**Kick-off: mine-hunting underwater vehicle**

We survey and clear seabed for ports and cable owners, and we build and repair our own field equipment. Hired vehicles lose us weeks whenever something needs the maker's workshop. We need our own uncrewed, battery-driven underwater vehicle that finds bottom and buried mines by sonar. We will build twelve a year.

- **Mission:** 16 hours at 3 knots with the sonar running; top speed at least 4 knots; working depth 250 m. It must steer at slow speed and be quiet at low frequencies.
- **Sonar, already chosen:** on each side a receive array (610 x 150 mm, 19.5 kg) and a projector (420 x 150 mm, 22 kg), looking 35° below the horizontal.
- **Handling:** hull diameter 533 mm, to fit our 21 inch cradles. At most 4.8 m long, 1.05 m high and 770 kg in air. It breaks down into pieces under 1.6 m for our vans.
- **Loads:** a lift at 2 g on a two-legged sling; a 4.1 kN snatch on a tow line at the nose; 200 N from a hand on top of anything that stands out of the hull.
- **Links:** satellite and radio antennas at least 300 mm above the hull; an acoustic link when submerged.
- **Deck work:** batteries are swapped without opening a pressure seal, in units of at most 20 kg. Our chargers and test gear are for 30 V.
- **Safety:** a leak, a dead computer or a lost supply must bring it to the surface.
- **Environment:** sea water, and a temperature step of 35 K from hot deck to cold sea.
- **Cost:** €190,000 each to build, without sonar and navigation units, and at most €40,000 of tooling for the whole programme.

Processes and suppliers are open.

The designer's answer:

**What the brief comes down to**

I design for 300 m, which is 3.0 MPa, to leave margin over 250 m. The sling lift at 2 g puts 10.5 kN on the aft lifting point and 5.5 kN on the forward one, or 13.5 and 7.1 kN with 200 kg of water still in the hull. The vehicle must also float, which limits its mass more tightly than the 770 kg does.

**1. Flood the hull, keep only the electronics dry**

One pressure hull of 533 mm looks simple. By p = E/4(1-ν²)·(t/r)³, an unstiffened aluminium tube needs about 13 mm of wall at 250 m before any margin, and every battery swap opens a large seal. So the hull floods. Closed-cell foam carries it, and we build two dry housings:
- a 380 mm sphere for computer and radios, of two stainless domes on an aluminium belt. The 5 mm domes see 3.0 x 190/(2 x 5) = 57 MPa.
- a 273 x 14 mm aluminium tube for the sonar electronics.

**2. Four sections, three joints**

Tail, battery, payload and nose part at stations 1,350, 2,690 and 4,030 mm. The longest piece, the tail with its protruding joint foam, is 1.42 m. Flush V-bands with four M6 bolts close each joint, and a pin takes the twist. Bolted flanges would need a ring of screws at each joint.

**3. Sixteen hours of energy**

Sonar, navigation and computer draw about 340 W by their ratings. The thruster needs 750 x (3/4.5)³ = 222 W at the shaft, say 320 W from the bus. That is 660 W, or 10.6 kWh in 16 hours. Nine oil-free, pressure-tolerant packs of 1.5 kWh give 13.5 kWh at 30 V. Each weighs 14.3 kg and drops over guide pins onto its connector. A cover lifts off after eight screws, with the joints still clamped.

**4. Steering at slow speed**

Fins lose force with the square of speed: at 1 knot they give a ninth of what they give at 3. Four of them also want more drives and seals. A ducted propeller in a gimbal, swinging ±15° about two axes, steers whenever it turns.

- **Propeller:** 386 mm, 480 mm pitch, 400 rpm. At 28 % slip it makes 0.48 x 400/60 x 0.72 = 2.3 m/s, or 4.5 knots. The motor gives 18 N m, 22 at peak, and drives directly: a gearbox would be lighter but puts tooth noise into the water. A pair of 7205 bearings takes the thrust. Seven swirled vanes carry the duct and take back much of the torque.
- **Yaw and pitch:** each motor gives 1.45 N m on a 2 mm lead screw. At 38 % efficiency the ram pushes 2π x 1.45 x 0.38/0.002 = 1,730 N (2,390 at peak). The leaning pushrod has a lever of 91 mm amidships, so 157 N m. With both axes hard over and loaded, about 39 N m remains where the duct asks about 30; both are estimates. The screw locks itself, so there is no brake. Both rams at peak load the 12 mm gimbal pins to about 2,390/(12 x 6.2) = 32 MPa in their bushes. One post has a cone that stops the pod before the pushrods reach dead centre.

**5. A skin that sonar passes and twelve a year can afford**

Moulded composite shells need large moulds. The covers and bellies are 6 mm ABS, laser cut flat and rolled hot. The sonar looks through the payload belly, so there are no windows to fit. The skin is stressed: by estimate, 40 K puts 1.7 kN on an end screw and the lift adds 0.85 kN. On a bonded 14 mm aluminium insert that is 2,550/(14 x 6) = 30 MPa, where ABS yields at 40. A bare countersunk M6 would bear on only about 51 mm² and bring 50 MPa, over the yield. With 200 kg of water still in the hull, the lift adds 0.85 x 892/692 = 1.1 kN, and the insert's 30 MPa become 33. But the 40 holds at room temperature, and ABS is weaker on a hot deck: its yield there must be found before release, and the inserts enlarged if 33 MPa is too much.

**6. Lifting, towing and the mast pull on the frame first**

Each lifting ring sits on a 20 mm aluminium frame whose tongues hook under the edge rails. Their play is 0.4 mm, less than the 0.5 mm round the screws of the knees that prop it. For the tongues to bear first, the frame must be drawn up against the rails before those screws are tightened. Rings, frames, knees and their screws are sized for a full hull; the rails are not yet calculated. Each ring is rated 2 t, or 19.6 kN, against 13.5. The sling's slant pulls the aft ring forward with 13.5 x cos 68° = 5.1 kN, half of it through each leg of the frame, which bends at about 2,550 x 178/(75 x 20²/6) = 91 MPa. The toe of each knee presses on its rail with 2,550 x 239/125 = 4,900 N, and the knee bends at about 4,900 x 45/(16 x 32²/6) = 81 MPa; 6061 yields at 240. The knee's lower screw holds 2,550 x 144/60 = 6,120 N, or 6,120/36.6 = 167 MPa, where A4-70 yields at 450. The rings fold below the hull line. The tow bail is screwed to the nose ring. The mast stands on a bracket on a bulkhead.

**7. Getting it back**

A 20 kg steel weight hangs on two magnets of 1,000 N each; at 2 g it pulls 390 N. A safety board with its own battery lets it go on a leak, a silent computer or a lost supply. That adds about 17 kg of lift. With the 3 kg that the hull has in hand it makes 20 kg, but the sphere, with the 70 mm of belt and flanges between its domes, can take in (π/6 x 0.37³ + π/4 x 0.36² x 0.07) x 1,025 = 34 kg, so a fast leak would still sink the vehicle. So would one in the payload tube, which can take in π/4 x 0.245² x 0.538 x 1,025 = 26 kg. Before release the weight must grow until it outlifts a full sphere, and more foam must carry the extra steel; room for both is still to be shown.

**Making**

- Covers, bellies, hatch: laser cut, rolled. Nose and tail fairings: formed, the nose with 1.5° of draft.
- Edge rails: extruded in 6061. Two sections serve all twelve rails.
- Rings, flanges, bulkheads, brackets: milled 6061, hard anodised. Clamp halves: milled stainless 316.
- Shafts, rams, rods, pins: turned 316. Ram nuts: bronze.
- Housing domes: spun 316, welded to their flanges. Payload tube, pod and actuator housings: turned 6061.
- Hangers and straps: cut and bent 316. Drop and trim weights: sawn steel.
- Propeller, vanes, mast, radome, modem fairing: printed PA12, which needs no tools.
- Duct: milled from PVC tube. Battery trays and junction box: milled acetal.
- Foam: routed in blocks of mostly constant outline, then glued or laid in.
- Neck boot: moulded chloroprene.
- Bought: batteries, sonar, navigation units, motors, bearings, seals, connectors, lifting rings, compensators.

**Cables and hoses**

The payload's power trunk runs along port, the navigation trunk along starboard. The trunk cables part at the sphere's forward plugs and at two in-line pairs. Pod, actuators and junction box are filled with oil, held 35 kPa above the sea by two compensators. Their wires run inside the hoses, and the pod's hose lies in a bow so that it can swing.

**Assembly and service**

1. Build the actuators and the motor pod; pin the pod into its gimbal.
2. Add bulkheads, pushrods and junction box; hang the tail with the pod down, fill with oil and bleed.
3. Close both housings and test them under vacuum.
4. Finish the tail: sphere, foam, fairings, mast, duct, propeller.
5. Build the lower frames of the middle sections; add trays, sonar, navigation, harness and bellies.
6. Band the sections together and plug in the trunk cables.
7. Load batteries, fit lifting rings and covers, hang the drop weight, trim in a tank.

In service, a hatch in the tail reaches the data port and the sphere's vacuum port.

**Check against the brief**

| Target | Verdict |
|---|---|
| Hull 533 mm | met |
| Length 4.8 m | met, 4.36 m over the spinner |
| Height 1.05 m | met, 0.915 m |
| Pieces under 1.6 m | met, 1.42 m |
| 770 kg | estimated 692 kg, to be weighed; 770 stays in the specification as the ceiling |
| 16 h at 3 knots, 4 knots top | to be tested |
| 250 m | to be pressure tested; a foam grade rated to 300 m is still to be chosen |
| Slow steering, quietness | to be tested |
| Sonar sizes and angle | met, 610 x 150 and 420 x 150 mm at 35° |
| Lift, tow | to be proof loaded, the lift for a full hull; each lifting ring is rated 2 t |
| 200 N on the mast | to be tested; 84 N m at its bracket. Tow bail, modem fairing and duct are to be tested with 200 N too |
| Antennas 300 mm up | met, 339 mm |
| Acoustic link | fitted; range to be tested |
| Battery swap | met: 14.3 kg, no seal opened |
| 30 V | met |
| Surfacing after a fault | missed if the sphere or the payload tube fills: 20 kg of lift against 34 or 26 kg of water; otherwise to be tested |
| Sea water | hard-anodised 6061, 316 and zinc anodes; the anodes' life is to be worked out |
| 35 K step | to be tested; estimated 33 MPa in the ABS at 40 K with the lift of a full hull, its hot yield still to be found |
| Cost, tooling | not costed: €190,000 and €40,000 must both be checked with quotes before release; served by rolled skins, shared rail sections, printed parts and the milled duct |

Weak spots that stay open:
- Estimated displacement is 695 kg, only 3 kg over the mass. Any growth must be paid for in foam or trim weight.
- Steering torque is thin in the corners. The duct's load must be measured before release, and the motors enlarged if 39 N m falls short.
- Only about 32 mm between the centres of gravity and buoyancy resists roll. Even if the vanes took nothing back, 18 N m would heel it by 18/(692 x 9.81 x 0.032) = 0.083 rad, or 5°.
- A crew that hoists at once lifts up to about 200 kg of water too. The lifting parts are sized for it, but how the rails spread that load into the skin is not calculated. That must be calculated, and borne out by the proof load with a full hull, before release; until then, recovery must pause while the water runs out.

The change that section 7 calls for before release is not yet in the model: it still has the 20 kg drop weight and the foam to match.

design.py (build123d, millimetres) builds the pieces and their assembly, and ends with product, the parts list, where each made piece names the folder of its shop programs. Its other words: bodies: what moves as one, the first standing still; joins: how the copies of a body hold; joints: a tree, each at 0 in the pose drawn; holds_by: the pair that keeps a setting, or hand, or load; stops: copies that meet at the end of a range; loops: pins that close a linkage; couples: gears, screws, belts and cables; cables: drawn only; order: each copy with the way it comes from, and how far; show: about six seconds of the product at work; slings: cloth or cord fast to two bodies; yearly: how many are made in a year; spec: the ratings, loads, sizes and flows of such a product; drives: what moves each axis; balances: it walks, flies, swims or balances. Part 1 of 5:

FILE: design.py
"""Mine countermeasure vehicle: a flooded 533 mm hull, steered by a ducted thruster in a gimbal."""

import math
from collections import namedtuple
from functools import cache

from build123d import *


# ---- Hull. Stations run forward from the duct's trailing edge; heights count from the hull's axis.
R, WALL, LENGTH = 266.5, 6, 4350
INSIDE = R - WALL
SEAT = INSIDE - 0.05  # frames, rails and foam under the shells
CONE_END, CONE_ANGLE, BLEND_R, BLEND_END, TAIL_SEAM = 190, 19, 850, 808, 0.6
NOSE_DRAFT = 1.5  # lets the nose leave its forming tool
SECTION, TAIL_JOINT = 1340, 1350  # section joints
MID_JOINT, NOSE_JOINT = TAIL_JOINT + SECTION, TAIL_JOINT + 2 * SECTION
BATTERY_X, PAYLOAD_X = TAIL_JOINT + SECTION / 2, MID_JOINT + SECTION / 2
MAST_X, MAST_TOP, MAST_SEAM, MAST_STEP, MAST_FOOT, LENS_T = 900, 648, 615, 426, 245, 8
FOOT_SIZE, FOOT_SCREWS = (110, 100), (80, 76)
FOOT_OPENING = (FOOT_SIZE[0] + 2, FOOT_SIZE[1] + 2, 11)
HUMP_X, HUMP_END, HUMP_TOP, MODEM_X = 440, 538, 227, 462
HATCH_X, HATCH_ANGLE, HATCH, HATCH_GAP = 897, 28, (112, 142, 10), 0.5  # deck hatch, on the port side
CLEAT, CLEAT_SCREWS = (124, 9, 5), (76, 4.6)  # the strips under its edges and their screws: length, degrees, thickness
BAIL_ANGLE, BAIL_WIDE, BAIL_BAR, BAIL_T, BAIL_TOP, BAIL_BEND = 54, 84, 12, 16, 292, 21

# ---- Section joint, measured from the joint face
RING_BORE, RING_BODY, RING_LIP, RING_RIB = 235, 247, 257, 253
LIP_TIP, LIP_ROOT = 7, 9.7  # 15 degree flank for the V-band
RIB_FROM, RING_LONG, FLANGE_FROM, FLANGE_TO, RIB_LEAD_IN, COVER_PLAY = 31, 39, 25, 59, 1, 0.8
CLAMP_HALF, CLAMP_BORE, CLAMP_BOLT, CLAMP_LUG, CLAMP_EDGE = 24, 248.5, (257, 17), 18, 0.3
SHELL_FROM, FLANGE_SCREW = CLAMP_HALF + 0.5, 49
FLANGE_SCREWS, RING_ANGLES, RING_SCREW_R, ROLL_KEY_R = 13, (72, 108), 243, 241
FLANGE_ANGLES = [180 * (k + 1) / (FLANGE_SCREWS + 1) for k in range(FLANGE_SCREWS)]
FRAME_ANGLES = FLANGE_ANGLES[::2]  # the nose ring and the mast bulkhead take every second screw
INSERT_D, INSERT_HEAD, INSERT_PLAY, SEAM_SCREW = 14, 18, 0.1, 17  # the holes for a skin insert; the height of those beside the seam

# ---- Rails, measured from the middle of their section
BAY = SECTION - 2 * FLANGE_TO
LEDGE_IN, LEDGE_SCREW, LEDGE_OUT, UPPER_IN = 222, 231, 239, 240
LOWER_HIGH, UPPER_HIGH, RAIL_SCREW = 30, 26, (249, 13)
SKIN_XS, CLOSING_XS = range(-570, 571, 190), (-480, -160, 160, 480)
TAIL_SKIN_XS, TAIL_CLOSING_XS = (-120, 120), (-170, 170)

# ---- Battery section
PACK, PACK_PITCH, PACK_PLAY, TRAY_PITCH, TRAY_SHIFT = (384, 133, 210), 136, 2, 406, 4  # the shift takes each tray away from the strongback
TRAY, TRAY_Z, TRAY_POCKET, TRAY_LEAD_IN, TRAY_SCREW_Y = (396, 398, 20), -125, 10, 3, 170
PACK_PIN, PACK_PIN_Y = (12, 28, 42), 45  # a pack's guide pins: diameter, height of the parallel part, height of the tip
PACK_Z = TRAY_Z + TRAY[2] - TRAY_POCKET
HANGER_OFF, HANGER_WIDE, HANGER_T, HANGER_IN, STRAP_T = 140, 80, 5, 205, 2
TRAY_XS, PACK_YS = (-TRAY_PITCH, 0, TRAY_PITCH), (-PACK_PITCH, 0, PACK_PITCH)
HANGER_XS = tuple(x + s * HANGER_OFF for x in TRAY_XS for s in (-1, 1))
FRAME_X, BOW_FRAME_X = TRAY_PITCH / 2, 587  # aft strongback, drop weight and sonar saddles; forward strongback
STRONGBACK_T, STRONGBACK_TOP, KNEE_T, KNEE_TOE, KNEE_SCREWS = 20, 222, 16, 115, (35, 80)
TONGUE_PLAY = 0.4  # under a rail; the knees' screws have 0.5 in their holes, so a strongback's tongues bear first
TOE_XS = (FRAME_X - STRONGBACK_T / 2 - KNEE_TOE, BOW_FRAME_X - STRONGBACK_T / 2 - KNEE_TOE)
LEDGE_XS = sorted({*TRAY_XS, *HANGER_XS, *(s * x for x in (FRAME_X, *TOE_XS) for s in (-1, 1))})
LIFT_SPAN, LIFT_FOOT, LIFT_BAR, LIFT_WIDE, LIFT_LONG = 112, (21, 140, 10), 14, 64, 96  # a bolt-on lifting ring
LIFT_OPENING, LIFT_AHEAD, CABLE_RUN = (136, 90), 50, (213, 48)
KEEL_Z, MAGNET_HIGH, DROP, TRIM, TRIM_Y = TRAY_Z - HANGER_T, 50, (320, 100, 80), (200, 60, 35), 90
TRIM_PITCH, SAFING_Y = TRAY_PITCH - 2 * HANGER_OFF, 40
BAR_ANODE, BAR_ANODE_SEAT = (60, 16, 20), 13

# ---- Payload section
DECK_X, DECK, DECK_UNIT_SCREWS, DVL_PCD = TRAY_PITCH + HANGER_OFF / 2, (200, 2 * LEDGE_OUT, 12), (172, 120), 110
CAN_R, CAN_BORE, CAN_AFT, CAN_LONG, CAN_CAP, CAN_SCREW_R = 136.5, 122.5, -270, 570, 25, 130.5  # tube 273 x 14
CAN_PORTS = {"supply": (95, 22), "recorder": (-95, 22), "port projector": (88, -38), "starboard projector": (-88, -38), "port array": (55, -72), "starboard array": (-55, -72)}
RACK_Z, RACK_T, RACK_LONG, RACK_WIDE, RACK_SCREWS = -14, 8, 447, 240, ((-40, 25), (0, 25), (40, 25))
SADDLE_T, SADDLE_TOP, EAR_HIGH, CAN_STRAP_Y, CAN_SEAT_R = 20, -8, 15, 160, 135
SONAR_ANGLE, SONAR_SEAT, BEAM, BEAM_X, BEAM_SCREW_Y, BEAM_WAY = 35, 157, (1050, 100, 20), -65, 35, 42
ARRAY_X, ARRAY_LONG, PROJECTOR_X, PROJECTOR_LONG, SONAR_WIDE, ARRAY_LEAD_X = -285, 610, 250, 420, 150, -380
SONAR_BACK = SONAR_SEAT + BEAM[2]
HARNESS_X, HARNESS_PORT, HARNESS_T, HARNESS_HIGH, HARNESS_BORE, BACKSHELL = -TOE_XS[1], (215, 28), 20, 44, 20.5, 29

# ---- Tail frame and main housing
PIVOT_X, BULKHEAD_T, THRUSTER_BULKHEAD_X, MAST_BULKHEAD_X = 225, 20, 475, 810
TAIL_BAY = TAIL_JOINT - FLANGE_TO - MAST_BULKHEAD_X - BULKHEAD_T
SPHERE_X = TAIL_JOINT - FLANGE_TO - TAIL_BAY / 2
POST_R, STRUT_R, GIMBAL_FRONT = 100, 165, 16
POST_LONG = THRUSTER_BULKHEAD_X - PIVOT_X - GIMBAL_FRONT
STRUT_LONG = MAST_BULKHEAD_X - THRUSTER_BULKHEAD_X - BULKHEAD_T
GIMBAL_SKIN = (PIVOT_X - 4, (25, 65, 115, 155))
BULKHEAD_SKIN = (THRUSTER_BULKHEAD_X + 5.5, [a for a in FRAME_ANGLES if a != 90])  # no screw under the modem's hump
BRACKET, BRACKET_SCREW_Y = (128, 100, 30), 20
DOME_R, DOME_T, DOME_RIM, DOME_FLANGE_T, DOME_SCREW_R, DOME_SEAL_R = 190, 5, 219, 10, 211, 199
BELT_HALF, BELT_R, BELT_BORE, BELT_LIP, BELT_EAR = 25, 220, 180, 160, 30
CHASSIS_Z, CHASSIS_T, CHASSIS_SCREW_R = -17, 5, 169
DOME_Z = BELT_HALF + DOME_FLANGE_T
BILGE_Z = DOME_T - DOME_R - DOME_Z  # the lowest point inside the housing
PORTS = {"battery": 36, "payload": 46, "thruster": 144, "steering": 154, "deck": 134, "navigation": -46, "release": -36, "mast": -134, "modem": -144, "switch": -154, "depth": 26, "vacuum": 124, "relief": 56}
BELT_ANODES, DOME_BUSH = (-56, -26), (7.1, 1)  # the bush: its hole, and the thickness of its flange
KINDS = {"battery": "Power", "payload": "Power", "thruster": "Power", "supply": "Power", "mast": "Coax", "port array": "Array", "starboard array": "Array"}  # all other ports take a signal connector
BOX, BOX_Z, BOX_WALL, BOX_FLOOR, LID_T = (204, 130, 62), -150, 15, 12, 12
BOX_SCREWS, BOX_PORT_X, BOX_BLEED = (186, 112), 28, (0, 47)
BOX_PORTS = {"thruster": -74, "steering": -44, "pitch": -16, "yaw": 12}
LID_PORT, LID_BARBS, LID_VALVE = (-40, 15), ((-72, -20), (30, -25)), (70, 30)
COMPENSATORS, COMPENSATOR = ((105, 0), (0, -105)), (70, 130)
BOARD, BOARD_SCREWS, STANDOFF_HIGH, STEERING_AT, SERVO_AT = (110, 80), (102, 72), 8, (26, 0), (-60, 0)
SAFETY_PLUGS = {
    "supply": (-36, 31), "emergency": (-21, 31), "beacon": (-5, 31), "remote": (8, 31), "computer": (22, 31), "contactor": (37, 31),
    "release": (-33, -31), "switch": (-15, -31), "leak": (1, -31), "payload leak": (16, -31), "depth": (33, -31),
}
STEERING_PLUGS = {"bus": (-30, 31), "pitch": (0, 31), "yaw": (30, 31), "servo": (-30, -31), "pitch encoder": (0, -31), "yaw encoder": (30, -31)}
SWITCH_AT = (-222, -90)

# ---- Thruster, measured forward from the pivot
DUCT_TAIL, DUCT_NOSE, DUCT_R, DUCT_TAIL_R, THROAT, DUCT_LIP = -225, -95, 220, 205, 196, 6
DUCT_SHOULDER, DUCT_BLEND, BELL_ANGLE = -136, 30, 18
TIP_GAP, BLADES, BLADE_PITCH, PROPELLER_Z, SPINNER_END = 3, 3, 480, -187, -235
VANES, VANE_Z, VANE_SWIRL, VANE_PEG, VANE_HEAD_R = 7, -126, -8, 14, 213
POD_R, POD_FLANGE, HUB_R, HUB_SCREW_R, CAP_SCREW_R = 59, 80, 78, 68, 53.5
POD_AFT, POD_FRONT, HUB_AFT, CAP_FRONT, POD_PORT = -105, 58, -155, 80, (23.5, -23.5)
POD_BLEED, POD_ANODE = (20, 35), (-14, -20)
HALL, HALL_T, HALL_FROM, HALL_ARC, HALL_GAP, HALL_SCREW_R = (21.5, 41), 3, -20, 60, 1.5, 35  # the commutation sensors, on the pod's cap
NECK_FRONT, NECK_AFT, NECK_R, CUFF, BOOT_T, BOOT_LIP, BOOT_FOLD, BOOT_FOLDS = -40, -93, 92, 12, 1.5, 73.5, 14, 4
PITCH_SEAT, YAW_SEAT, PIN_BODY = 58, 81, 19  # faces under the bush flanges
SWING = 15
STOP_ANGLE, STOP_FROM, STOP_R, STOP_SHANK = 22.5, 22, 18, 7.5  # the pod's lean at its corner stop; that stop's collar and shank

# ---- Steering actuators, measured forward from their aft face
ARM, HORN_Z, FORK_PIN, FORK_GAP, FORK_WIDE, FORK_DOWEL = 80, 69, 26, 22.1, 34, 12
RAM_R, ROD_RUN = 60, 125  # the rams lie inside the arms, so the leaning pushrods keep their leverage hard over
PUSHROD_CENTRES, ROD_LEAN = math.hypot(ARM - RAM_R, ROD_RUN), math.degrees(math.atan2(ARM - RAM_R, ROD_RUN))
RAM_OUT, RAM_IN, LEAD, NUT_Z, GUIDE_R, MOUNT_R, TIE_R, KEEPER_T = 31, 21, 2, 93, 16.5, 29, 34, 2
RAM_END = PIVOT_X + HORN_Z + ROD_RUN + FORK_PIN - THRUSTER_BULKHEAD_X
MOTOR_AFT, MOTOR_FRONT, ACTUATOR_END, ACTUATOR_PORT, ACTUATOR_BLEED = 127, 226, 238, 15, (17, 6)
RAM_BUSH_AFT, RAM_BUSH = 10, 25  # two bushes, end to end, take the leaning pushrod's side load
STEERING = {"pitch": 0, "yaw": 90}  # where each actuator stands round the axis

# ---- Standard faces
PITCHES = {2.5: 0.45, 3: 0.5, 4: 0.7, 5: 0.8, 6: 1, 8: 1.25, 10: 1.5, 12: 1.75}
CLEARANCE = {2.5: 2.9, 3: 3.4, 4: 4.5, 5: 5.5, 6: 6.6, 8: 9, 10: 11}
CAP_HEAD = {2.5: 4.5, 3: 5.5, 4: 7, 5: 8.5, 6: 10, 8: 13, 10: 16}  # ISO 4762
WASHER, GROMMET = (6.4, 12, 1.6), 26  # ISO 7089 M6; the hole for a grommet
SIGNAL, POWER, MULTIWAY = (11.11, 1.27), (15.88, 1.411), (25.4, 1.814)  # 7/16-20 and 5/8-18 UNF, and 1-14 UNS, subsea bulkhead connectors
THREADS = {"Signal": SIGNAL, "Power": POWER, "Coax": POWER, "Array": MULTIWAY}
SEAL_SEATS, SEAL_SEAT_DEEP = {SIGNAL: 21, POWER: 28}, 1  # spot faces for their O-rings
PORT_DEEP, PLUG_END, PLUG_WAY = 12, 55, 23  # a signal plug passes through a hole of the last size
DOWEL_GRIP = 0.03  # a dowel's hole is reamed so much under its size

cos = lambda angle: math.cos(math.radians(angle))
sin = lambda angle: math.sin(math.radians(angle))
tan = lambda angle: math.tan(math.radians(angle))
kind_of = lambda port: KINDS.get(port, "Signal")
LOW, HIGH = (Align.CENTER, Align.CENTER, Align.MIN), (Align.CENTER, Align.CENTER, Align.MAX)
FLIP, SIDES = Rot(180, 0, 0), (Rot(0, 0, 0), Rot(0, 0, 180))


# ================================================================ places
def hull(x, y=0, z=0):
    return Pos(x, y, R + z)


def fore(x, y=0, z=0):
    """On the hull, with Z forward and Y up."""
    return Location(Plane((x, y, R + z), x_dir=(0, 1, 0), z_dir=(1, 0, 0)))


def aft(x, y=0, z=0):
    """On the hull, with Z aft and Y up."""
    return Location(Plane((x, y, R + z), x_dir=(0, -1, 0), z_dir=(-1, 0, 0)))


def facing(point, way):
    return Location(Plane(point, z_dir=way))


def circle_of(radius, count, z=0, start=0):
    return [Rot(0, 0, start + 360 * k / count) * Pos(radius, 0, z) for k in range(count)]


def corners(size, z=0):
    return [Pos(i * size[0] / 2, j * size[1] / 2, z) for i in (-1, 1) for j in (-1, 1)]


def spoke(radius, angle, z=0):
    """Pointing away from the Z axis."""
    return Rot(0, 0, angle) * Pos(radius, 0, z) * Rot(0, 90, 0)


def girth(x, angle, radius=R):
    """Pointing away from the X axis; the angle counts up from port."""
    return Rot(angle - 90, 0, 0) * Pos(x, 0, radius)


def cone_r(x, under=0):
    """Radius of the tail cone at a station, so far under its skin."""
    return R - BLEND_R + (BLEND_R - under) / cos(CONE_ANGLE) - (BLEND_END - x) * tan(CONE_ANGLE)


def on_cone(x, angles):
    return [girth(x, a, cone_r(x)) * Rot(0, -CONE_ANGLE, 0) for a in angles]


def within(frames, places):
    return [frame * place for frame in frames for place in places]


def shifted(places, z):
    return [place * Pos(0, 0, z) for place in places]


def flipped(places):
    return [place * FLIP for place in places]


# ================================================================ sketches and holes
def bevelled(points):
    """A third number on a corner is the size of its chamfer."""
    out = []
    for before, here, after in zip([points[-1], *points], points, [*points[1:], points[0]]):
        if len(here) == 2:
            out.append(here)
        else:
            for other in (before, after):
                share = here[2] / math.dist(here[:2], other[:2])
                out.append(tuple(a + (b - a) * share for a, b in zip(here[:2], other[:2])))
    return out


def half_section(points):
    """The (radius, z) outline of a round piece."""
    with BuildSketch(Plane.XZ) as sketch:
        Polygon(*bevelled(points), align=None)
    return sketch.sketch


def tube_section(bore, outside, z0, z1, chamfer=0.3):
    inner = [(bore, z1, chamfer), (bore, z0, chamfer)] if bore else [(0, z1), (0, z0)]
    return half_section([(outside, z0, chamfer), (outside, z1, chamfer), *inner])


def rounded(points):
    """A third number on a corner is its radius."""
    with BuildSketch() as sketch:
        Polygon(*(p[:2] for p in points), align=None)
        for x, y, radius in (p for p in points if len(p) == 3):
            fillet(sketch.vertices().sort_by_distance((x, y, 0))[0], radius)
    return sketch.sketch


def outline(right_half):
    """The same, symmetric about Y."""
    return rounded([*right_half, *((-p[0], *p[1:]) for p in reversed(right_half))])


def groove(radius, z):
    """Corners of the groove for a 2.5 O-ring, in a spigot drawn toward +Z: 20 % squeeze, 74 % fill."""
    return [(radius, z - 1.65), (radius - 2, z - 1.65), (radius - 2, z + 1.65), (radius, z + 1.65)]


Bore = namedtuple("Bore", "place d depth through tap pitch thread head sink ream", defaults=(False, 0, 0, 0, None, 0, False))


def cut_holes(piece, places, d, depth, **kind):
    """Cuts a hole at each place, along its -Z, and keeps the list of holes with the piece."""
    hole = Bore(None, d, depth, **kind)
    if not hasattr(piece, "holes"):
        piece.holes, piece.blank = [], piece.part
    piece.holes += [hole._replace(place=place) for place in places]
    r = d / 2
    if hole.head:
        mouth = [(hole.head[0] / 2, 1), (hole.head[0] / 2, -hole.head[1]), (max(r, hole.tap / 2), -hole.head[1])]
    elif hole.sink:
        mouth = [(hole.sink / 2, 2), (hole.sink / 2, 0), (r, r - hole.sink / 2)]
    else:
        mouth = [(max(r, hole.tap / 2), 1)]
    if hole.through:
        end = [(max(r, hole.tap / 2), -depth - 1), (0, -depth - 1)]
    else:
        end = [(hole.tap / 2, -hole.thread), (r, -hole.thread)] if hole.tap else []
        end += [(r, -depth), (0, -depth - 0.6 * r)]
    cutter = Solid.revolve(half_section([(0, mouth[0][1]), *mouth, *end]).face(), 360, Axis.Z)
    with Locations(*places):
        add(cutter, mode=Mode.SUBTRACT)


def drilled(piece, places, d, depth, through=True, **kind):
    cut_holes(piece, places, d, depth, through=through, **kind)


def cleared(piece, places, size, depth, sunk=0):
    """Clearance for a cap screw, with its head sunk so deep."""
    drilled(piece, places, CLEARANCE[size], depth, head=(CAP_HEAD[size] + 1, sunk) if sunk else None)


def washered(piece, places, depth, sunk):
    """The same for an M6 screw in plastic, which bears on a washer."""
    drilled(piece, places, CLEARANCE[6], depth, head=(WASHER[1] + 1, sunk + WASHER[2]))


def countersunk(piece, places, size, depth, under=0):
    """For an ISO 10642 head, so far under the face."""
    drilled(piece, places, CLEARANCE[size], depth, sink=round(2.24 * size + 2 * under, 2))


def tapped(piece, places, size, depth, through=False, pitch=None, head=None):
    pitch = pitch or PITCHES[size]
    core = round((size - pitch) * 20) / 20
    cut_holes(piece, places, core, depth if through else depth + 3 * pitch, through=through, tap=size, pitch=pitch, thread=depth, head=head)


def ported(piece, places, thread, wall):
    """A connector's thread, tapped right through the wall."""
    tapped(piece, places, thread[0], wall, through=True, pitch=thread[1])


def spot_ported(piece, places, thread, wall):
    """The same in a milled side: the O-ring's seat is spot-faced in one cut, in the set-up that taps the thread."""
    tapped(piece, shifted(places, SEAL_SEAT_DEEP), thread[0], wall + SEAL_SEAT_DEEP, through=True, pitch=thread[1], head=(SEAL_SEATS[thread], SEAL_SEAT_DEEP))


def bled(piece, place, wall):
    """The seat of a bleed screw, over a small hole through the wall."""
    tapped(piece, [place], 5, 7)
    drilled(piece, [place], 3, wall)


def finished(piece):
    part = piece.part
    part.holes, part.blank = getattr(piece, "holes", []), getattr(piece, "blank", part)
    return part


# ================================================================ skin
RAIL_ANGLE = math.degrees(math.asin(SEAM_SCREW / R))
SEAM_ANGLE = 0.1
SHELL_LONG = SECTION - 2 * SHELL_FROM
OPENING_R = 5
LOG_OPENING = (210, 210, 40)  # leaves a cone of 15 degrees free round each of the Doppler log's four beams
# Openings as (x, angle, length, width, corner radius or None if round): key slots for the closing screws, vents and drains
KEY_SLOTS = [(x, a, 14, 58, OPENING_R) for x in CLOSING_XS for a in (19, 161)]
VENTS = [(x, 90, 12, 12, None) for x in (-590, -350, 110, 350)]
DRAINS = [(x, 90, 25, 25, None) for x in (-300, -100, 520)]
OPENINGS = {
    "battery cover": [*KEY_SLOTS, *VENTS, (LIFT_AHEAD - FRAME_X, 90, *LIFT_OPENING, OPENING_R)],
    "battery belly": [*DRAINS, (FRAME_X, 90, DROP[0] + 6, DROP[1] + 10, OPENING_R)],
    "payload cover": [*KEY_SLOTS, *VENTS, (BOW_FRAME_X - LIFT_AHEAD, 90, *LIFT_OPENING, OPENING_R)],
    "payload belly": [*DRAINS, (-DECK_X, 90, *LOG_OPENING)],
}


def rail_skin_screws(xs):
    return [girth(x, a) for x in xs for a in (RAIL_ANGLE, 180 - RAIL_ANGLE)]


# The skin is stressed. ABS outgrows its frames by 3.3 mm in 40 K, which puts 1.7 kN on an end screw, and a lift of the full hull at 2 g adds 1.1 kN:
# 33 MPa under an insert, where the ABS yields at 40.
SHELL_SCREWS = rail_skin_screws(SKIN_XS) + [girth(s * (SECTION / 2 - FLANGE_SCREW), a) for s in (-1, 1) for a in FLANGE_ANGLES]
TAIL_SCREWS = [
    *on_cone(*GIMBAL_SKIN),
    *on_cone(*BULKHEAD_SKIN),
    *(girth(MAST_BULKHEAD_X + BULKHEAD_T / 2, a) for a in FRAME_ANGLES),
    *(girth(TAIL_JOINT - FLANGE_SCREW, a) for a in FLANGE_ANGLES),
    *rail_skin_screws([SPHERE_X + x for x in TAIL_SKIN_XS]),
]


INSERT_R, INSERT_TOP = (INSERT_D - INSERT_PLAY) / 2, (INSERT_HEAD - INSERT_PLAY) / 2
SKIN_INSERT = [(0, -WALL), (INSERT_R, -WALL, 0.3), (INSERT_R, INSERT_R - INSERT_TOP), (INSERT_TOP - 0.3, -0.3), (INSERT_TOP - 0.3, 0), (0, 0)]


def make_skin_insert():
    """Bonded flush into the skin. Its screw clamps it to the frame, so the ABS takes no preload, and bears on 84 mm2."""
    with BuildPart() as insert:
        revolve(half_section(SKIN_INSERT), Axis.Z)
        countersunk(insert, [Location()], 6, WALL)
    return finished(insert)


def body_shell(openings):
    """Acoustically transparent half shell: its openings are cut flat, so their sides point at the axis."""
    with BuildPart() as shell:
        with BuildSketch(Plane.XY.rotated((SEAM_ANGLE, 0, 0))):
            with Locations((0, R - WALL / 2)):
                Rectangle(SHELL_LONG, WALL)
        revolve(axis=Axis.X, revolution_arc=180 - 2 * SEAM_ANGLE)
        for x, angle, long, wide, corner in openings:
            for height in (230, 270):
                with BuildSketch(Plane(girth(x, angle, height))):
                    if corner:
                        RectangleRounded(long, wide * height / R, corner)
                    else:
                        Ellipse(long / 2, wide / 2 * height / R)
            loft(ruled=True, mode=Mode.SUBTRACT)
        drilled(shell, SHELL_SCREWS, INSERT_D, WALL, sink=INSERT_HEAD)
    return finished(shell)


def make_battery_cover():
    return body_shell(OPENINGS["battery cover"])


def make_battery_belly():
    return body_shell(OPENINGS["battery belly"])


def make_payload_cover():
    return body_shell(OPENINGS["payload cover"])


def make_payload_belly():
    return body_shell(OPENINGS["payload belly"])


def tail_section(under, x0=CONE_END, x1=TAIL_JOINT - SHELL_FROM):
    """Half the tail's outline, so far under its skin: cone, blend and parallel body."""
    blend = (BLEND_END - (BLEND_R - under) * sin(CONE_ANGLE), R - BLEND_R + (BLEND_R - under) * cos(CONE_ANGLE))
    with BuildSketch() as sketch:
        with BuildLine():
            Polyline((BLEND_END, R - under), (x1, R - under), (x1, 0), (x0, 0), (x0, cone_r(x0, under)), blend)
            RadiusArc(blend, (BLEND_END, R - under), BLEND_R - under)
        make_face()
    return sketch.sketch


HATCH_EDGE = math.degrees(math.asin(HATCH[1] / 2 / R))  # from the hatch's middle to its upper and its lower edge
HATCH_PLACE = Rot(HATCH_ANGLE - 90, 0, 0) * Pos(HATCH_X, 0, 0)
HATCH_PLATE = (HATCH[0] - 2 * HATCH_GAP, 2 * R * tan(HATCH_EDGE) - 2 * HATCH_GAP, HATCH[2] - HATCH_GAP)


def hatch_screws(angles, radius=R):
    """The angles count from the middle of the hatch, or of a cleat."""
    return [girth(s * CLEAT_SCREWS[0] / 2, 90 + a, radius) for a in angles for s in (-1, 1)]


HATCH_SCREWS, CLEAT_FIXINGS = (hatch_screws([s * (HATCH_EDGE + side * CLEAT_SCREWS[1] / 2) for s in (-1, 1)]) for side in (-1, 1))


def make_deck_hatch():
    """Lies flush over the deck port and the vacuum port."""
    long, wide, corner = HATCH_PLATE
    with BuildPart() as hatch:
        for height in (230, 270):
            with BuildSketch(Plane.XY.offset(height)):
                RectangleRounded(long, wide * height / R, corner)
        loft(ruled=True)
        Cylinder(R, HATCH[0], rotation=(0, 90, 0), mode=Mode.INTERSECT)
        Cylinder(INSIDE, HATCH[0], rotation=(0, 90, 0), mode=Mode.SUBTRACT)
        countersunk(hatch, HATCH_SCREWS, 5, WALL)
    return finished(hatch)


def make_hatch_cleat():
    """Screwed under the fairing, it carries one edge of the hatch."""
    long, angle, thick = CLEAT
    with BuildPart() as cleat:
        with BuildSketch(Plane.XY.rotated((90 - angle / 2, 0, 0))):
            with Locations((0, SEAT - thick / 2)):
                Rectangle(long, thick)
        revolve(axis=Axis.X, revolution_arc=angle)
        tapped(cleat, hatch_screws([s * CLEAT_SCREWS[1] / 2 for s in (-1, 1)], SEAT), 5, thick, through=True)
    return finished(cleat)


def tail_fairing(upper):
    with BuildPart() as fairing:
        revolve(tail_section(0) - tail_section(WALL, CONE_END - 1, TAIL_JOINT), Axis.X, 180)
        split(bisect_by=Plane.XY.offset(TAIL_SEAM / 2))
        if upper:
            with BuildSketch():
                with Locations((MAST_X, 0)):
                    RectangleRounded(*FOOT_OPENING)
            extrude(amount=R + 1, mode=Mode.SUBTRACT)
            with BuildSketch(Plane(HATCH_PLACE)):
                RectangleRounded(*HATCH)
            extrude(amount=R + 1, mode=Mode.SUBTRACT)
        drilled(fairing, TAIL_SCREWS, INSERT_D, WALL, sink=INSERT_HEAD)
        if upper:
            countersunk(fairing, within([HATCH_PLACE], CLEAT_FIXINGS), 5, WALL)
            drilled(fairing, [Pos(MODEM_X, 0, cone_r(MODEM_X) + WALL)], PLUG_WAY + 2, 3 * WALL)  # the modem's plug
            drilled(fairing, [girth(MAST_BULKHEAD_X - 9, 90)], 8, WALL)  # vent
        else:
            drilled(fairing, [girth(x, 90) for x in (SPHERE_X - 218, SPHERE_X, SPHERE_X + 218)], 20, WALL)  # drains
    return finished(fairing)


def make_upper_tail_fairing():
    return tail_fairing(True)


def make_lower_tail_fairing():
    return tail_fairing(False)


NOSE_LONG = LENGTH - NOSE_JOINT
NOSE_R = (R - (NOSE_LONG - SHELL_FROM) * tan(NOSE_DRAFT)) / (1 / cos(NOSE_DRAFT) - tan(NOSE_DRAFT))
NOSE_CENTRE = NOSE_LONG - NOSE_R
BAIL = Pos(0, 0, NOSE_CENTRE) * Rot(-BAIL_ANGLE, 0, 0)
BAIL_SLOT, BAIL_ARM, BAIL_SCREW_ZS = (BAIL_T + 3, BAIL_WIDE + 3, 4), 195, (33, 50)  # the arm: the height of its underside


def skirt_r(z, under=0):
    return R - (z - SHELL_FROM) * tan(NOSE_DRAFT) - under


NOSE_SCREWS = [spoke(skirt_r(40), a + half, 40) * Rot(0, -NOSE_DRAFT, 0) for a in FRAME_ANGLES for half in (0, 180) if a + half != 90]  # the bail's screws take the crown
NOSE_VENTS = [spoke(skirt_r(66), a, 66) * Rot(0, -NOSE_DRAFT, 0) for a in (90, 270)]


def nose_section(under, z0=SHELL_FROM):
    r = NOSE_R - under
    rim = (r * cos(NOSE_DRAFT), NOSE_CENTRE + r * sin(NOSE_DRAFT))
    with BuildSketch(Plane.XZ) as sketch:
        with BuildLine():
            Polyline((0, NOSE_CENTRE + r), (0, z0), (skirt_r(z0, under), z0), rim)
            RadiusArc(rim, (0, NOSE_CENTRE + r), -r)
        make_face()
    return sketch.sketch


def make_nose_fairing():
    with BuildPart() as nose:
        revolve(nose_section(0) - nose_section(WALL, 0), Axis.Z)
        with BuildSketch(Plane(BAIL)):
            RectangleRounded(*BAIL_SLOT)
        extrude(amount=R + 1, mode=Mode.SUBTRACT)
        countersunk(nose, NOSE_SCREWS, 6, WALL)
        drilled(nose, NOSE_VENTS, 8, WALL)  # vent and drain
    return finished(nose)


BAIL_SCREWS = [facing((z, BAIL_ARM, 0), (0, -1, 0)) for z in BAIL_SCREW_ZS]


def bail_point(radial, along):
    """Ahead of the nose joint and above the axis: so far out along the bail, and so far aft of its middle."""
    return (NOSE_CENTRE + radial * cos(BAIL_ANGLE) - along * sin(BAIL_ANGLE), radial * sin(BAIL_ANGLE) + along * cos(BAIL_ANGLE))


def make_tow_bail():
    """Its loop stands through a slot in the nose. An arm inside carries the tow to the nose ring, past the fairing."""
    half, inner, top = BAIL_WIDE / 2, BAIL_WIDE / 2 - BAIL_BAR, RING_BORE - 0.15
    loop = [(*bail_point(215, -half), 12), (*bail_point(BAIL_TOP, -half), BAIL_BEND), (*bail_point(BAIL_TOP, half), BAIL_BEND), (*bail_point(250, half), 6)]
    window = [(*bail_point(r, s * inner), radius) for r, s, radius in ((262, 1, 5), (262, -1, 5), (BAIL_TOP - BAIL_BAR, -1, BAIL_BEND - BAIL_BAR), (BAIL_TOP - BAIL_BAR, 1, BAIL_BEND - BAIL_BAR))]
    with BuildPart() as bail:
        with BuildSketch():
            add(rounded([(FLANGE_FROM - 1, top), (FLANGE_FROM - 1, BAIL_ARM), (110, BAIL_ARM, 60), *loop, (145, top, 20)]))
            add(rounded(window), mode=Mode.SUBTRACT)
        extrude(amount=BAIL_T / 2, both=True)
        cleared(bail, BAIL_SCREWS, 8, top - BAIL_ARM)
    return finished(bail)


def make_modem_fairing():
    """The hump on the tail cone; the modem's transducer is potted in it."""
    with BuildPart() as hump:
        for x, wide, radius in ((HUMP_X, 76, 20), (HUMP_END, 44, 14)):
            with BuildSketch(Plane.YZ.offset(x)):
                with Locations((0, HUMP_TOP - 40)):
                    RectangleRounded(wide, 80, radius)
        loft()
        revolve(tail_section(-0.05).rotate(Axis.X, -90), Axis.X, mode=Mode.SUBTRACT)
        with Locations((MODEM_X, 0, HUMP_TOP - 3)):
            Cylinder(16.2, 50, align=HIGH, mode=Mode.SUBTRACT)
    return finished(hump)


# Mast sections as (z, aft edge, front edge, width)
MAST_SLEEVE = [(MAST_FOOT + 10, -36, 36, 46), (MAST_STEP, -34, 35, 43)]
MAST_STEM = [(MAST_STEP, -32, 33, 39), (578, -30, 31, 36)]
MAST_HEAD = [MAST_STEM[-1], (590, -42, 32, 43), (602, -74, 35, 56), (610, -91, 37, 62), (MAST_SEAM, -97, 38, 64)]
RADOME = [(MAST_SEAM + LENS_T, *MAST_HEAD[-1][1:]), (631, -88, 35, 60), (641, -72, 25, 49), (MAST_TOP, -56, 10, 32)]
ANTENNA_X, ANTENNA, ANTENNA_Z = -18, (76, 34, 28), 606
MAST_BORE, RESIN_GAP, RESIN_WAY, FILL_HOLE, MAST_LEAD = 16, 2, (6, 3), 6, 6  # the way leads the resin under the antenna
LENS_PEGS, LENS_PEG, PEG_HOLE = [Pos(x, 0, MAST_SEAM + LENS_T) for x in (-75, 30)], (4, LENS_T + 3), 4.5
POCKET_TOP = ANTENNA_Z + ANTENNA[2] + RESIN_GAP
FOOT_HOLES = corners(FOOT_SCREWS, MAST_FOOT + 11)


def ovals(rows):
    faces = []
    for z, x0, x1, wide in rows:
        with BuildSketch(Plane.XY.offset(z)) as sketch:
            with Locations(((x0 + x1) / 2, 0)):
                Ellipse((x1 - x0) / 2, wide / 2)
        faces.append(sketch.sketch.face())
    return faces


def antenna_room(gap=RESIN_GAP):
    with BuildSketch() as sketch:
        with Locations((ANTENNA_X, 0)):
            SlotOverall(ANTENNA[0] + 2 * gap, ANTENNA[1] + 2 * gap)
    return sketch.sketch


def make_mast():
    with BuildPart() as mast:
        with BuildSketch(Plane.XY.offset(MAST_FOOT)):
            RectangleRounded(*FOOT_SIZE, 10)
        extrude(amount=30)
        Cylinder(R, 200, rotation=(0, 90, 0), mode=Mode.INTERSECT)  # the foot lies flush in the skin
        for rows in (MAST_SLEEVE, MAST_STEM, MAST_HEAD):
            loft(ovals(rows))
        with BuildSketch(Plane.XY.offset(ANTENNA_Z)):
            add(antenna_room())
        extrude(amount=20, mode=Mode.SUBTRACT)
        with Locations((0, 0, ANTENNA_Z)):
            Box(RESIN_WAY[0], ANTENNA[1] + 2 * RESIN_GAP, RESIN_WAY[1], align=HIGH, mode=Mode.SUBTRACT)
        with Locations(*LENS_PEGS):
            Cylinder(PEG_HOLE / 2, LENS_PEG[1] + 0.5, align=HIGH, mode=Mode.SUBTRACT)
        drilled(mast, [Pos(0, 0, ANTENNA_Z)], MAST_BORE, ANTENNA_Z - MAST_FOOT)  # for the antenna's lead, and its socket at the foot
        washered(mast, shifted(FOOT_HOLES, 11), 22, sunk=11)
    return finished(mast)


def make_strobe_lens():
    """A clear band at the head's seam, level with the strobe's ring of lamps, which shine through it all round."""
    with BuildPart() as lens:
        with BuildSketch(Plane.XY.offset(MAST_SEAM)):
            add(ovals([(0, *MAST_HEAD[-1][1:])]))
            add(antenna_room(), mode=Mode.SUBTRACT)
        extrude(amount=LENS_T)
        drilled(lens, LENS_PEGS, PEG_HOLE, LENS_T)
    return finished(lens)


def make_radome():
    with BuildPart() as radome:
        loft(ovals(RADOME))
        with BuildSketch(Plane.XY.offset(MAST_SEAM)):
            add(antenna_room())
        extrude(amount=POCKET_TOP - MAST_SEAM, mode=Mode.SUBTRACT)
        with Locations(*LENS_PEGS):
            Cylinder(LENS_PEG[0] / 2, LENS_PEG[1], align=HIGH)
        drilled(radome, [Pos(ANTENNA_X, 0, MAST_TOP)], FILL_HOLE, MAST_TOP - POCKET_TOP)  # the resin is poured here
    return finished(radome)


def duct_section():
    """An accelerating nozzle: round lip, bell, straight throat, conical back and a thin trailing edge."""
    with BuildSketch(Plane.XZ) as sketch:
        with BuildLine():
            lip = JernArc((DUCT_R, DUCT_NOSE - DUCT_LIP), (0, 1), DUCT_LIP, 180 - BELL_ANGLE)
            throat = (THROAT, (lip @ 1).Y - ((lip @ 1).X - THROAT) / tan(BELL_ANGLE))
            FilletPolyline(lip @ 1, throat, (THROAT, DUCT_TAIL + 14), radius=DUCT_BLEND)
            Polyline((THROAT, DUCT_TAIL + 14), (DUCT_TAIL_R - 5, DUCT_TAIL), (DUCT_TAIL_R, DUCT_TAIL))
            FilletPolyline((DUCT_TAIL_R, DUCT_TAIL), (DUCT_R, DUCT_SHOULDER), lip @ 0, radius=DUCT_BLEND)
        make_face()
    return sketch.sketch


VANE_ANGLES = [90 + 360 * k / VANES for k in range(VANES)]
VANE_SCREWS = [spoke(VANE_HEAD_R, a, VANE_Z) for a in VANE_ANGLES]


def make_duct():
    with BuildPart() as duct:
        revolve(duct_section(), Axis.Z)
        washered(duct, shifted(VANE_SCREWS, 7), DUCT_R - THROAT + 3, sunk=7)
    return finished(duct)


def boot_section():
    """A cuff for the clip, a lip that the pod's hub pinches, and folds that hold 103 mm of rubber, where both axes hard over ask 88."""
    r0, r1, z0, z1, lip = POD_FLANGE + BOOT_T / 2, NECK_R + BOOT_T / 2, NECK_AFT + 2, NECK_FRONT - 2, POD_AFT - BOOT_T / 2
    flanks = 2 * BOOT_FOLDS
    folds = [(r0 + (r1 - r0) * k / flanks - BOOT_FOLD * (k % 2), z0 + (z1 - z0) * k / flanks) for k in range(flanks + 1)]
    with BuildSketch(Plane.XZ) as sketch:
        with BuildLine():
            FilletPolyline((BOOT_LIP, lip), (r0, lip), *folds, (r1, NECK_FRONT + CUFF), radius=0.7 * BOOT_T)
        trace(line_width=BOOT_T)
    return sketch.sketch


def make_neck_boot():
    with BuildPart() as boot:
        revolve(boot_section(), Axis.Z)
    return finished(boot)


# ================================================================ hull structure
RING_SCREWS = [Rot(0, 0, 180 + a) * Pos(RING_SCREW_R, 0, 0) for a in RING_ANGLES]
ROLL_KEY = Pos(0, ROLL_KEY_R, 0)
LIP = [(RING_BORE, 0, 0.4), (RING_LIP, 0), (RING_LIP, LIP_TIP), (RING_BODY, LIP_ROOT)]
JOINING_RING = [*LIP, (RING_BODY, RIB_FROM), (RING_RIB, RIB_FROM, RIB_LEAD_IN), (RING_RIB, RING_LONG, RIB_LEAD_IN), (RING_BORE, RING_LONG)]
NOSE_RING = [*LIP, (RING_BODY, FLANGE_FROM), (skirt_r(FLANGE_FROM, WALL + 0.15), FLANGE_FROM), (skirt_r(FLANGE_TO, WALL + 0.15), FLANGE_TO), (RING_BORE, FLANGE_TO)]


def make_joining_ring():
    with BuildPart() as ring:
        revolve(half_section(JOINING_RING), Axis.Z)
        tapped(ring, shifted(RING_SCREWS, RING_LONG), 6, 13)
        drilled(ring, [ROLL_KEY * FLIP], 6.1, 11, through=False)
    return finished(ring)


def make_nose_ring():
    with BuildPart() as ring:
        revolve(half_section(NOSE_RING), Axis.Z)
        tapped(ring, shifted(NOSE_SCREWS, -WALL), 6, 12)
        tapped(ring, [spoke(skirt_r(z, WALL + 0.15), 90, z) for z in BAIL_SCREW_ZS], 8, SEAT - RING_BORE, through=True)
        drilled(ring, [ROLL_KEY * FLIP], 6.1, 11, through=False)
    return finished(ring)


def flange_section(hook, floor, z0, z1):
    """The radii of its hook and of its groove's floor, and the groove's two faces."""
    return [(hook, FLANGE_FROM), (SEAT, FLANGE_FROM), (SEAT, FLANGE_TO), (RING_BORE, FLANGE_TO), (RING_BORE, z1), (floor, z1), (floor, z0), (hook, z0)]


HALF_FLANGE = flange_section(RING_BODY + 0.05, RING_RIB + 0.5, RIB_FROM - 0.1, RING_LONG)
COVER_FLANGE = flange_section(RING_BODY + COVER_PLAY / 2, RING_RIB + COVER_PLAY, RIB_FROM - COVER_PLAY, RING_LONG + COVER_PLAY)
RAIL_ENDS = [Pos(s * RAIL_SCREW[0], RAIL_SCREW[1], 0) for s in (-1, 1)]
RAIL_END_SEAT = RING_LONG + 9


def end_flange(section, on_ring):
    with BuildPart() as flange:
        revolve(half_section(section), Axis.Z, 180)
        cleared(flange, flipped(shifted(RAIL_ENDS, FLANGE_FROM)), 8, FLANGE_TO - FLANGE_FROM, sunk=RAIL_END_SEAT - FLANGE_FROM)
        if on_ring:
            cleared(flange, shifted(within([SIDES[1]], RING_SCREWS), FLANGE_TO), 6, FLANGE_TO - RING_LONG)
        tapped(flange, [spoke(SEAT, a, FLANGE_SCREW) for a in FLANGE_ANGLES], 6, 12)
    return finished(flange)


def make_half_flange():
    """Its hook takes the rib of a joining ring, which is screwed to it."""
    return end_flange(HALF_FLANGE, True)


def make_cover_flange():
    """Its groove has play, so a cover drops over the ribs of both its rings and lifts straight off."""
    return end_flange(COVER_FLANGE, False)


def flank(radius):
    """Half the width of two lips, face to face, at that radius."""
    return LIP_ROOT + (LIP_TIP - LIP_ROOT) * (radius - RING_BODY) / (RING_LIP - RING_BODY)


CLAMP_FLOOR, CLAMP_GAP = RING_LIP + 1.5, 0.75
VEE = [(CLAMP_BORE, flank(CLAMP_BORE)), (CLAMP_FLOOR, flank(CLAMP_FLOOR)), (CLAMP_FLOOR, -flank(CLAMP_FLOOR)), (CLAMP_BORE, -flank(CLAMP_BORE))]
CLAMP_HALF_SECTION = [(CLAMP_BORE, -CLAMP_HALF), (R, -CLAMP_HALF, CLAMP_EDGE), (R, CLAMP_HALF, CLAMP_EDGE), (CLAMP_BORE, CLAMP_HALF), *VEE]
CLAMP_BOLTS = [facing((-CLAMP_BOLT[0], CLAMP_LUG, s * CLAMP_BOLT[1]), (0, 1, 0)) for s in (-1, 1)]
CLAMP_NOTCH, NOTCH_WALL, LUG_TIP = 11, -CLAMP_BORE - 1, -math.sqrt(R**2 - CLAMP_LUG**2)


def make_clamp_half():
    """Half a flush V-band: two tangential bolts at one end, their threads at the other. Its outer edges are broken."""
    with BuildPart() as clamp:
        revolve(half_section(CLAMP_HALF_SECTION), Axis.Z, 180)
        Box(2 * R, 2 * CLAMP_GAP, 3 * CLAMP_HALF, mode=Mode.SUBTRACT)
        with BuildSketch():
            with Locations((-R, CLAMP_GAP), (R, CLAMP_GAP)):
                RegularPolygon(CLAMP_EDGE, 4)
        extrude(amount=CLAMP_HALF, both=True, mode=Mode.SUBTRACT)
        for side in (-1, 1):
            with BuildSketch(Plane.XY.offset(side * CLAMP_NOTCH)):
                with Locations((NOTCH_WALL, CLAMP_LUG)):
                    RectangleRounded(40, 110, 2.5, align=(Align.MAX, Align.MIN))
                with Locations((LUG_TIP, CLAMP_LUG)):
                    RegularPolygon(CLAMP_EDGE, 4)
            extrude(amount=side * CLAMP_HALF, mode=Mode.SUBTRACT)
        ends = [[facing((s * CLAMP_BOLT[0], CLAMP_GAP, z * CLAMP_BOLT[1]), (0, -1, 0)) for z in (-1, 1)] for s in (-1, 1)]
        cleared(clamp, ends[0], 6, CLAMP_LUG - CLAMP_GAP)
        tapped(clamp, ends[1], 6, 13)
    return finished(clamp)


def rail_section(lower):
    with BuildSketch(Plane.YZ) as sketch:
        Circle(SEAT)
        with Locations((LEDGE_IN, -LOWER_HIGH) if lower else (UPPER_IN, 0)):
            Rectangle(50, LOWER_HIGH if lower else UPPER_HIGH, align=Align.MIN, mode=Mode.INTERSECT)
    return sketch.sketch


def closing_screws(xs):
    return [Pos(x, RAIL_SCREW[0], 0) for x in xs]


def edge_rail(lower, long, skin_xs, closing_xs, ledge_xs=()):
    """An extrusion along the shells' split. The lower one has a ledge that carries the equipment."""
    side = -1 if lower else 1
    with BuildPart() as rail:
        extrude(rail_section(lower), long / 2, both=True)
        tapped(rail, [facing((s * long / 2, RAIL_SCREW[0], side * RAIL_SCREW[1]), (s, 0, 0)) for s in (-1, 1)], 8, 16)
        tapped(rail, [girth(x, side * RAIL_ANGLE, SEAT) for x in skin_xs], 6, 12)
        if lower:
            tapped(rail, closing_screws(closing_xs) + [Pos(x, LEDGE_SCREW, 0) for x in ledge_xs], 6, 17)
        else:
            cleared(rail, shifted(closing_screws(closing_xs), UPPER_HIGH), 6, UPPER_HIGH)
    return finished(rail)


def make_lower_rail():
    return edge_rail(True, BAY, SKIN_XS, CLOSING_XS, LEDGE_XS)


def make_upper_rail():
    return edge_rail(False, BAY, SKIN_XS, CLOSING_XS)


def make_lower_tail_rail():
    return edge_rail(True, TAIL_BAY, TAIL_SKIN_XS, TAIL_CLOSING_XS, (-BELT_EAR / 2, BELT_EAR / 2))


def make_upper_tail_rail():
    return edge_rail(False, TAIL_BAY, TAIL_SKIN_XS, TAIL_CLOSING_XS)


LEDGE_PAIR = [Pos(0, s * LEDGE_SCREW, 0) for s in (-1, 1)]
KNEE_HIGH, TOE_HIGH = 95, 25
KNEE_HEADS, TOE_SCREW = [Pos(s * LEDGE_SCREW, z, 0) * FLIP for s in (-1, 1) for z in KNEE_SCREWS], facing((KNEE_TOE, TOE_HIGH, 0), (0, 1, 0))


def ear_screws(z):
    """In a frame that stands across the hull: down into the ledges."""
    return [facing((s * LEDGE_SCREW, EAR_HIGH, z), (0, 1, 0)) for s in (-1, 1)]


SLOPE_FOOT, SLOPE_TOP = Vector(LEDGE_OUT, KNEE_HIGH), Vector(LIFT_FOOT[1] / 2 + 10, STRONGBACK_TOP)
SLOPE_ANODE = Location(Plane((SLOPE_FOOT + SLOPE_TOP) / 2 + (0, 0, STRONGBACK_T / 2), x_dir=SLOPE_TOP - SLOPE_FOOT, z_dir=(SLOPE_TOP - SLOPE_FOOT).cross(Vector(0, 0, 1))))


def make_strongback():
    """Carries a lifting ring. Its tongues reach under the lower rails, so a lift doesn't hang on screws."""
    with BuildPart() as frame:
        with BuildSketch():
            add(outline([(244, -65, 6), (244, -LOWER_HIGH - TONGUE_PLAY), (LEDGE_IN - 0.3, -LOWER_HIGH - TONGUE_PLAY), (LEDGE_IN - 0.3, 0), (LEDGE_OUT, 0), (SLOPE_FOOT.X, SLOPE_FOOT.Y), (SLOPE_TOP.X, SLOPE_TOP.Y, 10)]))
            add(outline([(150, -20, 20), (150, 70, 20), (55, 125, 20)]), mode=Mode.SUBTRACT)
            with Locations(*((s * (CABLE_RUN[0] - 6), CABLE_RUN[1]) for s in (-1, 1))):
                Circle(15, mode=Mode.SUBTRACT)  # a power plug passes
        extrude(amount=STRONGBACK_T)
        cleared(frame, KNEE_HEADS, 8, STRONGBACK_T)
        tapped(frame, [facing((s * LIFT_SPAN / 2, STRONGBACK_TOP, STRONGBACK_T / 2), (0, 1, 0)) for s in (-1, 1)], 10, 22)
        tapped(frame, [SLOPE_ANODE], 6, 14)
    return finished(frame)

def make_knee():
    """Props a strongback on the ledge against the slant of the sling; it steps over the ear of a hanger, or a deck."""
    with BuildPart() as knee:
        with BuildSketch():
            add(rounded([(0, 20), (60, 20, 20), (KNEE_TOE - 20, 8), (KNEE_TOE - 20, 0), (KNEE_TOE + 15, 0), (KNEE_TOE + 15, TOE_HIGH, 4), (KNEE_TOE - 10, TOE_HIGH, 6), (15, KNEE_HIGH, 10), (0, KNEE_HIGH)]))
        extrude(amount=KNEE_T / 2, both=True)
        tapped(knee, [facing((0, z, 0), (-1, 0, 0)) for z in KNEE_SCREWS], 8, 18)
        cleared(knee, [TOE_SCREW], 6, TOE_HIGH)
    return finished(knee)


# ================================================================ batteries and weights
def top_hat(half, level, thick, wide):
    """A strap across the ledges: its middle lies on (or hangs at) that level."""
    with BuildPart() as strap:
        with BuildSketch(Plane.YZ):
            if level < 0:
                add(outline([(half + thick, level - thick, 2 * thick), (half + thick, 0, thick), (LEDGE_OUT, 0), (LEDGE_OUT, thick), (half, thick, 2 * thick), (half, level, thick)]))
            else:
                add(outline([(half, level, thick), (half, 0, 2 * thick), (LEDGE_OUT, 0), (LEDGE_OUT, thick), (half + thick, thick, thick), (half + thick, level + thick, 2 * thick)]))
        extrude(amount=wide / 2, both=True)
    return strap.part


def make_tray_hanger():
    with BuildPart() as hanger:
        add(top_hat(HANGER_IN, TRAY_Z, HANGER_T, HANGER_WIDE))
        cleared(hanger, shifted(LEDGE_PAIR, HANGER_T), 6, HANGER_T)
        tapped(hanger, [Pos(0, s * y, TRAY_Z) for s in (-1, 1) for y in (TRIM_Y, TRAY_SCREW_Y)], 5, HANGER_T, through=True)
        tapped(hanger, [Pos(0, s * SAFING_Y, TRAY_Z) for s in (-1, 1)], 6, HANGER_T, through=True)
        countersunk(hanger, [Pos(0, 0, TRAY_Z)], 6, HANGER_T)
    return finished(hanger)


STRAP_PAD = (40, 2 * PACK_PITCH + PACK[1] - 4, 1.5)
PACK_STRAP = (PACK_PITCH + PACK[1] / 2 + STRAP_T, PACK_Z + PACK[2] + STRAP_PAD[2], STRAP_T, STRAP_PAD[0])


def make_battery_strap():
    with BuildPart() as strap:
        add(top_hat(*PACK_STRAP))
        cleared(strap, shifted(LEDGE_PAIR, STRAP_T), 6, STRAP_T)
    return finished(strap)


TRAY_FLOOR, TRAY_ROOM, TRAY_SUNK = TRAY[2] - TRAY_POCKET, PACK[0] + 2 * PACK_PLAY, 1
over_hangers = lambda y: within([Pos(-TRAY_SHIFT, 0, 0)], corners((2 * HANGER_OFF, 2 * y), TRAY_FLOOR))
TRAY_SCREWS, MANIFOLD_SCREWS = over_hangers(TRAY_SCREW_Y), [Pos(0, s * PACK_PITCH / 2, TRAY_FLOOR) for s in (-1, 1)]
PACK_PINS = [Pos(0, s * PACK_PIN_Y, 0) for s in (-1, 1)]
TRAY_PINS = within([Pos(0, y, TRAY_FLOOR) for y in PACK_YS], PACK_PINS)


def make_battery_tray():
    with BuildPart() as tray:
        Box(*TRAY, align=LOW)
        with BuildSketch(Plane.XZ):
            add(outline([(TRAY_ROOM / 2, TRAY_FLOOR), (TRAY_ROOM / 2, TRAY[2] - TRAY_LEAD_IN), (TRAY_ROOM / 2 + TRAY_LEAD_IN, TRAY[2])]))
        extrude(amount=TRAY[1], both=True, mode=Mode.SUBTRACT)
        countersunk(tray, TRAY_SCREWS, 5, TRAY_FLOOR, TRAY_SUNK)
        countersunk(tray, MANIFOLD_SCREWS, 6, TRAY_FLOOR, TRAY_SUNK)
        cleared(tray, [hole for y in (SAFING_Y, TRIM_Y) for hole in over_hangers(y)], 6, TRAY_FLOOR)  # room for the tips of safing and trim screws
        drilled(tray, [Pos(0, y, TRAY_FLOOR) for y in PACK_YS], 25, TRAY_FLOOR)
        drilled(tray, TRAY_PINS, PACK_PIN[0] + 1, TRAY_FLOOR)
    return finished(tray)


def make_drop_weight():
    """Out of the water, flagged M6 safing screws hold it to the hangers through these holes; they are drawn before launch."""
    with BuildPart() as weight:
        Box(*DROP, align=HIGH)
        drilled(weight, corners((TRIM_PITCH, 2 * SAFING_Y)), 9, DROP[2])
    return finished(weight)


TRIM_SCREWS = [Pos(s * TRIM_PITCH / 2, 0, -TRIM[2]) * FLIP for s in (-1, 1)]


def make_trim_weight():
    with BuildPart() as weight:
        Box(*TRIM, align=HIGH)
        cleared(weight, TRIM_SCREWS, 5, TRIM[2])
    return finished(weight)


# ================================================================ payload
DECK_SCREWS = corners((HANGER_OFF, 2 * LEDGE_SCREW), DECK[2])
DVL_SCREWS = circle_of(DVL_PCD / 2, 4, DECK[2], 45)
DECK_DOWELS = [Pos(s * DECK_UNIT_SCREWS[0] / 2, 0, DECK[2]) for s in (-1, 1)]
DOWEL_WAY, DOWEL_SLOT = 6.05, 8  # in a unit's foot: the width of its hole and its slot, and the slot's length
DECK_TRIM = [Pos(0, s * TRIM_Y / 2, 0) for s in (-1, 1)]
DECK_SENSOR, DECK_WAY, DECK_NOTCH, DECK_UNIT, PORT_Z = Pos(0, 125, 0), 165, 64, (150, 150, 100), 26


def make_deck_plate():
    """Aft it is the shared, dowelled mount of inertial unit and Doppler log; forward it carries the recorder."""
    with BuildPart() as deck:
        with BuildSketch():
            RectangleRounded(*DECK[:2], 10)
            with Locations((0, -LEDGE_OUT), (0, LEDGE_OUT)):
                RectangleRounded(DECK_NOTCH, 2 * (LEDGE_OUT - LEDGE_IN + 1), 2, mode=Mode.SUBTRACT)  # for a knee or a harness bracket
            with Locations((0, -DECK_WAY), (0, DECK_WAY)):
                Circle(PLUG_WAY / 2, mode=Mode.SUBTRACT)
        extrude(amount=DECK[2])
        cleared(deck, DECK_SCREWS, 6, DECK[2])
        countersunk(deck, DVL_SCREWS, 6, DECK[2])
        tapped(deck, corners(DECK_UNIT_SCREWS, DECK[2]), 6, DECK[2], through=True)
        tapped(deck, corners((TRIM_PITCH, TRIM_Y), DECK[2]), 5, DECK[2], through=True)
        tapped(deck, shifted([DECK_SENSOR], DECK[2]), 8, DECK[2], through=True)
        drilled(deck, DECK_DOWELS, 6 - DOWEL_GRIP, 9, through=False, ream=True)
    return finished(deck)


HARNESS_SOCKET, HARNESS_SCREW = Pos(*HARNESS_PORT, HARNESS_T / 2), facing((LEDGE_SCREW, HARNESS_HIGH, 0), (0, 1, 0))


def make_harness_bracket():
    """Holds the in-line socket at which a trunk cable parts, so that the payload section comes off. Its foot stands in the deck's notch."""
    with BuildPart() as bracket:
        with BuildSketch():
            add(rounded([(LEDGE_IN - 0.5, 0), (LEDGE_OUT, 0), (LEDGE_OUT, HARNESS_HIGH), (HARNESS_PORT[0] - 14, HARNESS_HIGH, 6), (HARNESS_PORT[0] - 14, DECK[2] + 1, 6), (LEDGE_IN - 0.5, DECK[2] + 1)]))
        extrude(amount=HARNESS_T / 2, both=True)
        drilled(bracket, [HARNESS_SOCKET], HARNESS_BORE, HARNESS_T)
        cleared(bracket, [HARNESS_SCREW], 6, HARNESS_HIGH)
    return finished(bracket)


def flank_point(radial, along):
    """Across the hull: so far out on the sonar's line of sight, and so far up from it."""
    return (radial * cos(SONAR_ANGLE) + along * sin(SONAR_ANGLE), -radial * sin(SONAR_ANGLE) + along * cos(SONAR_ANGLE))


SADDLE_SEATS = [spoke(SONAR_SEAT, a, SADDLE_T / 2) * Pos(0, s * BEAM_SCREW_Y, 0) for a in (-SONAR_ANGLE, 180 + SONAR_ANGLE) for s in (-1, 1)]


def make_sonar_saddle():
    """Cradles the payload housing, and carries a sonar beam on each slanted seat."""
    knee = (LOWER_HIGH - SONAR_SEAT * sin(SONAR_ANGLE)) / -cos(SONAR_ANGLE)
    with BuildPart() as saddle:
        with BuildSketch():
            add(outline([(50, -165, 20), (*flank_point(SONAR_SEAT, -60), 6), (*flank_point(SONAR_SEAT, knee), 7), (LEDGE_IN - 1, -LOWER_HIGH, 4), (LEDGE_IN - 1, 0), (LEDGE_OUT, 0), (LEDGE_OUT, EAR_HIGH), (200, EAR_HIGH, 6), (180, SADDLE_TOP, 7)]))
            Circle(CAN_SEAT_R + 0.05, mode=Mode.SUBTRACT)
        extrude(amount=SADDLE_T)
        cleared(saddle, ear_screws(SADDLE_T / 2), 6, EAR_HIGH)
        tapped(saddle, [facing((s * CAN_STRAP_Y, SADDLE_TOP, SADDLE_T / 2), (0, 1, 0)) for s in (-1, 1)], 6, 12)
        tapped(saddle, SADDLE_SEATS, 8, 16)
    return finished(saddle)


CAN_STRAP_END = CAN_STRAP_Y + 12
CAN_STRAP_SCREWS = [Pos(0, s * CAN_STRAP_Y, SADDLE_TOP + STRAP_T) for s in (-1, 1)]
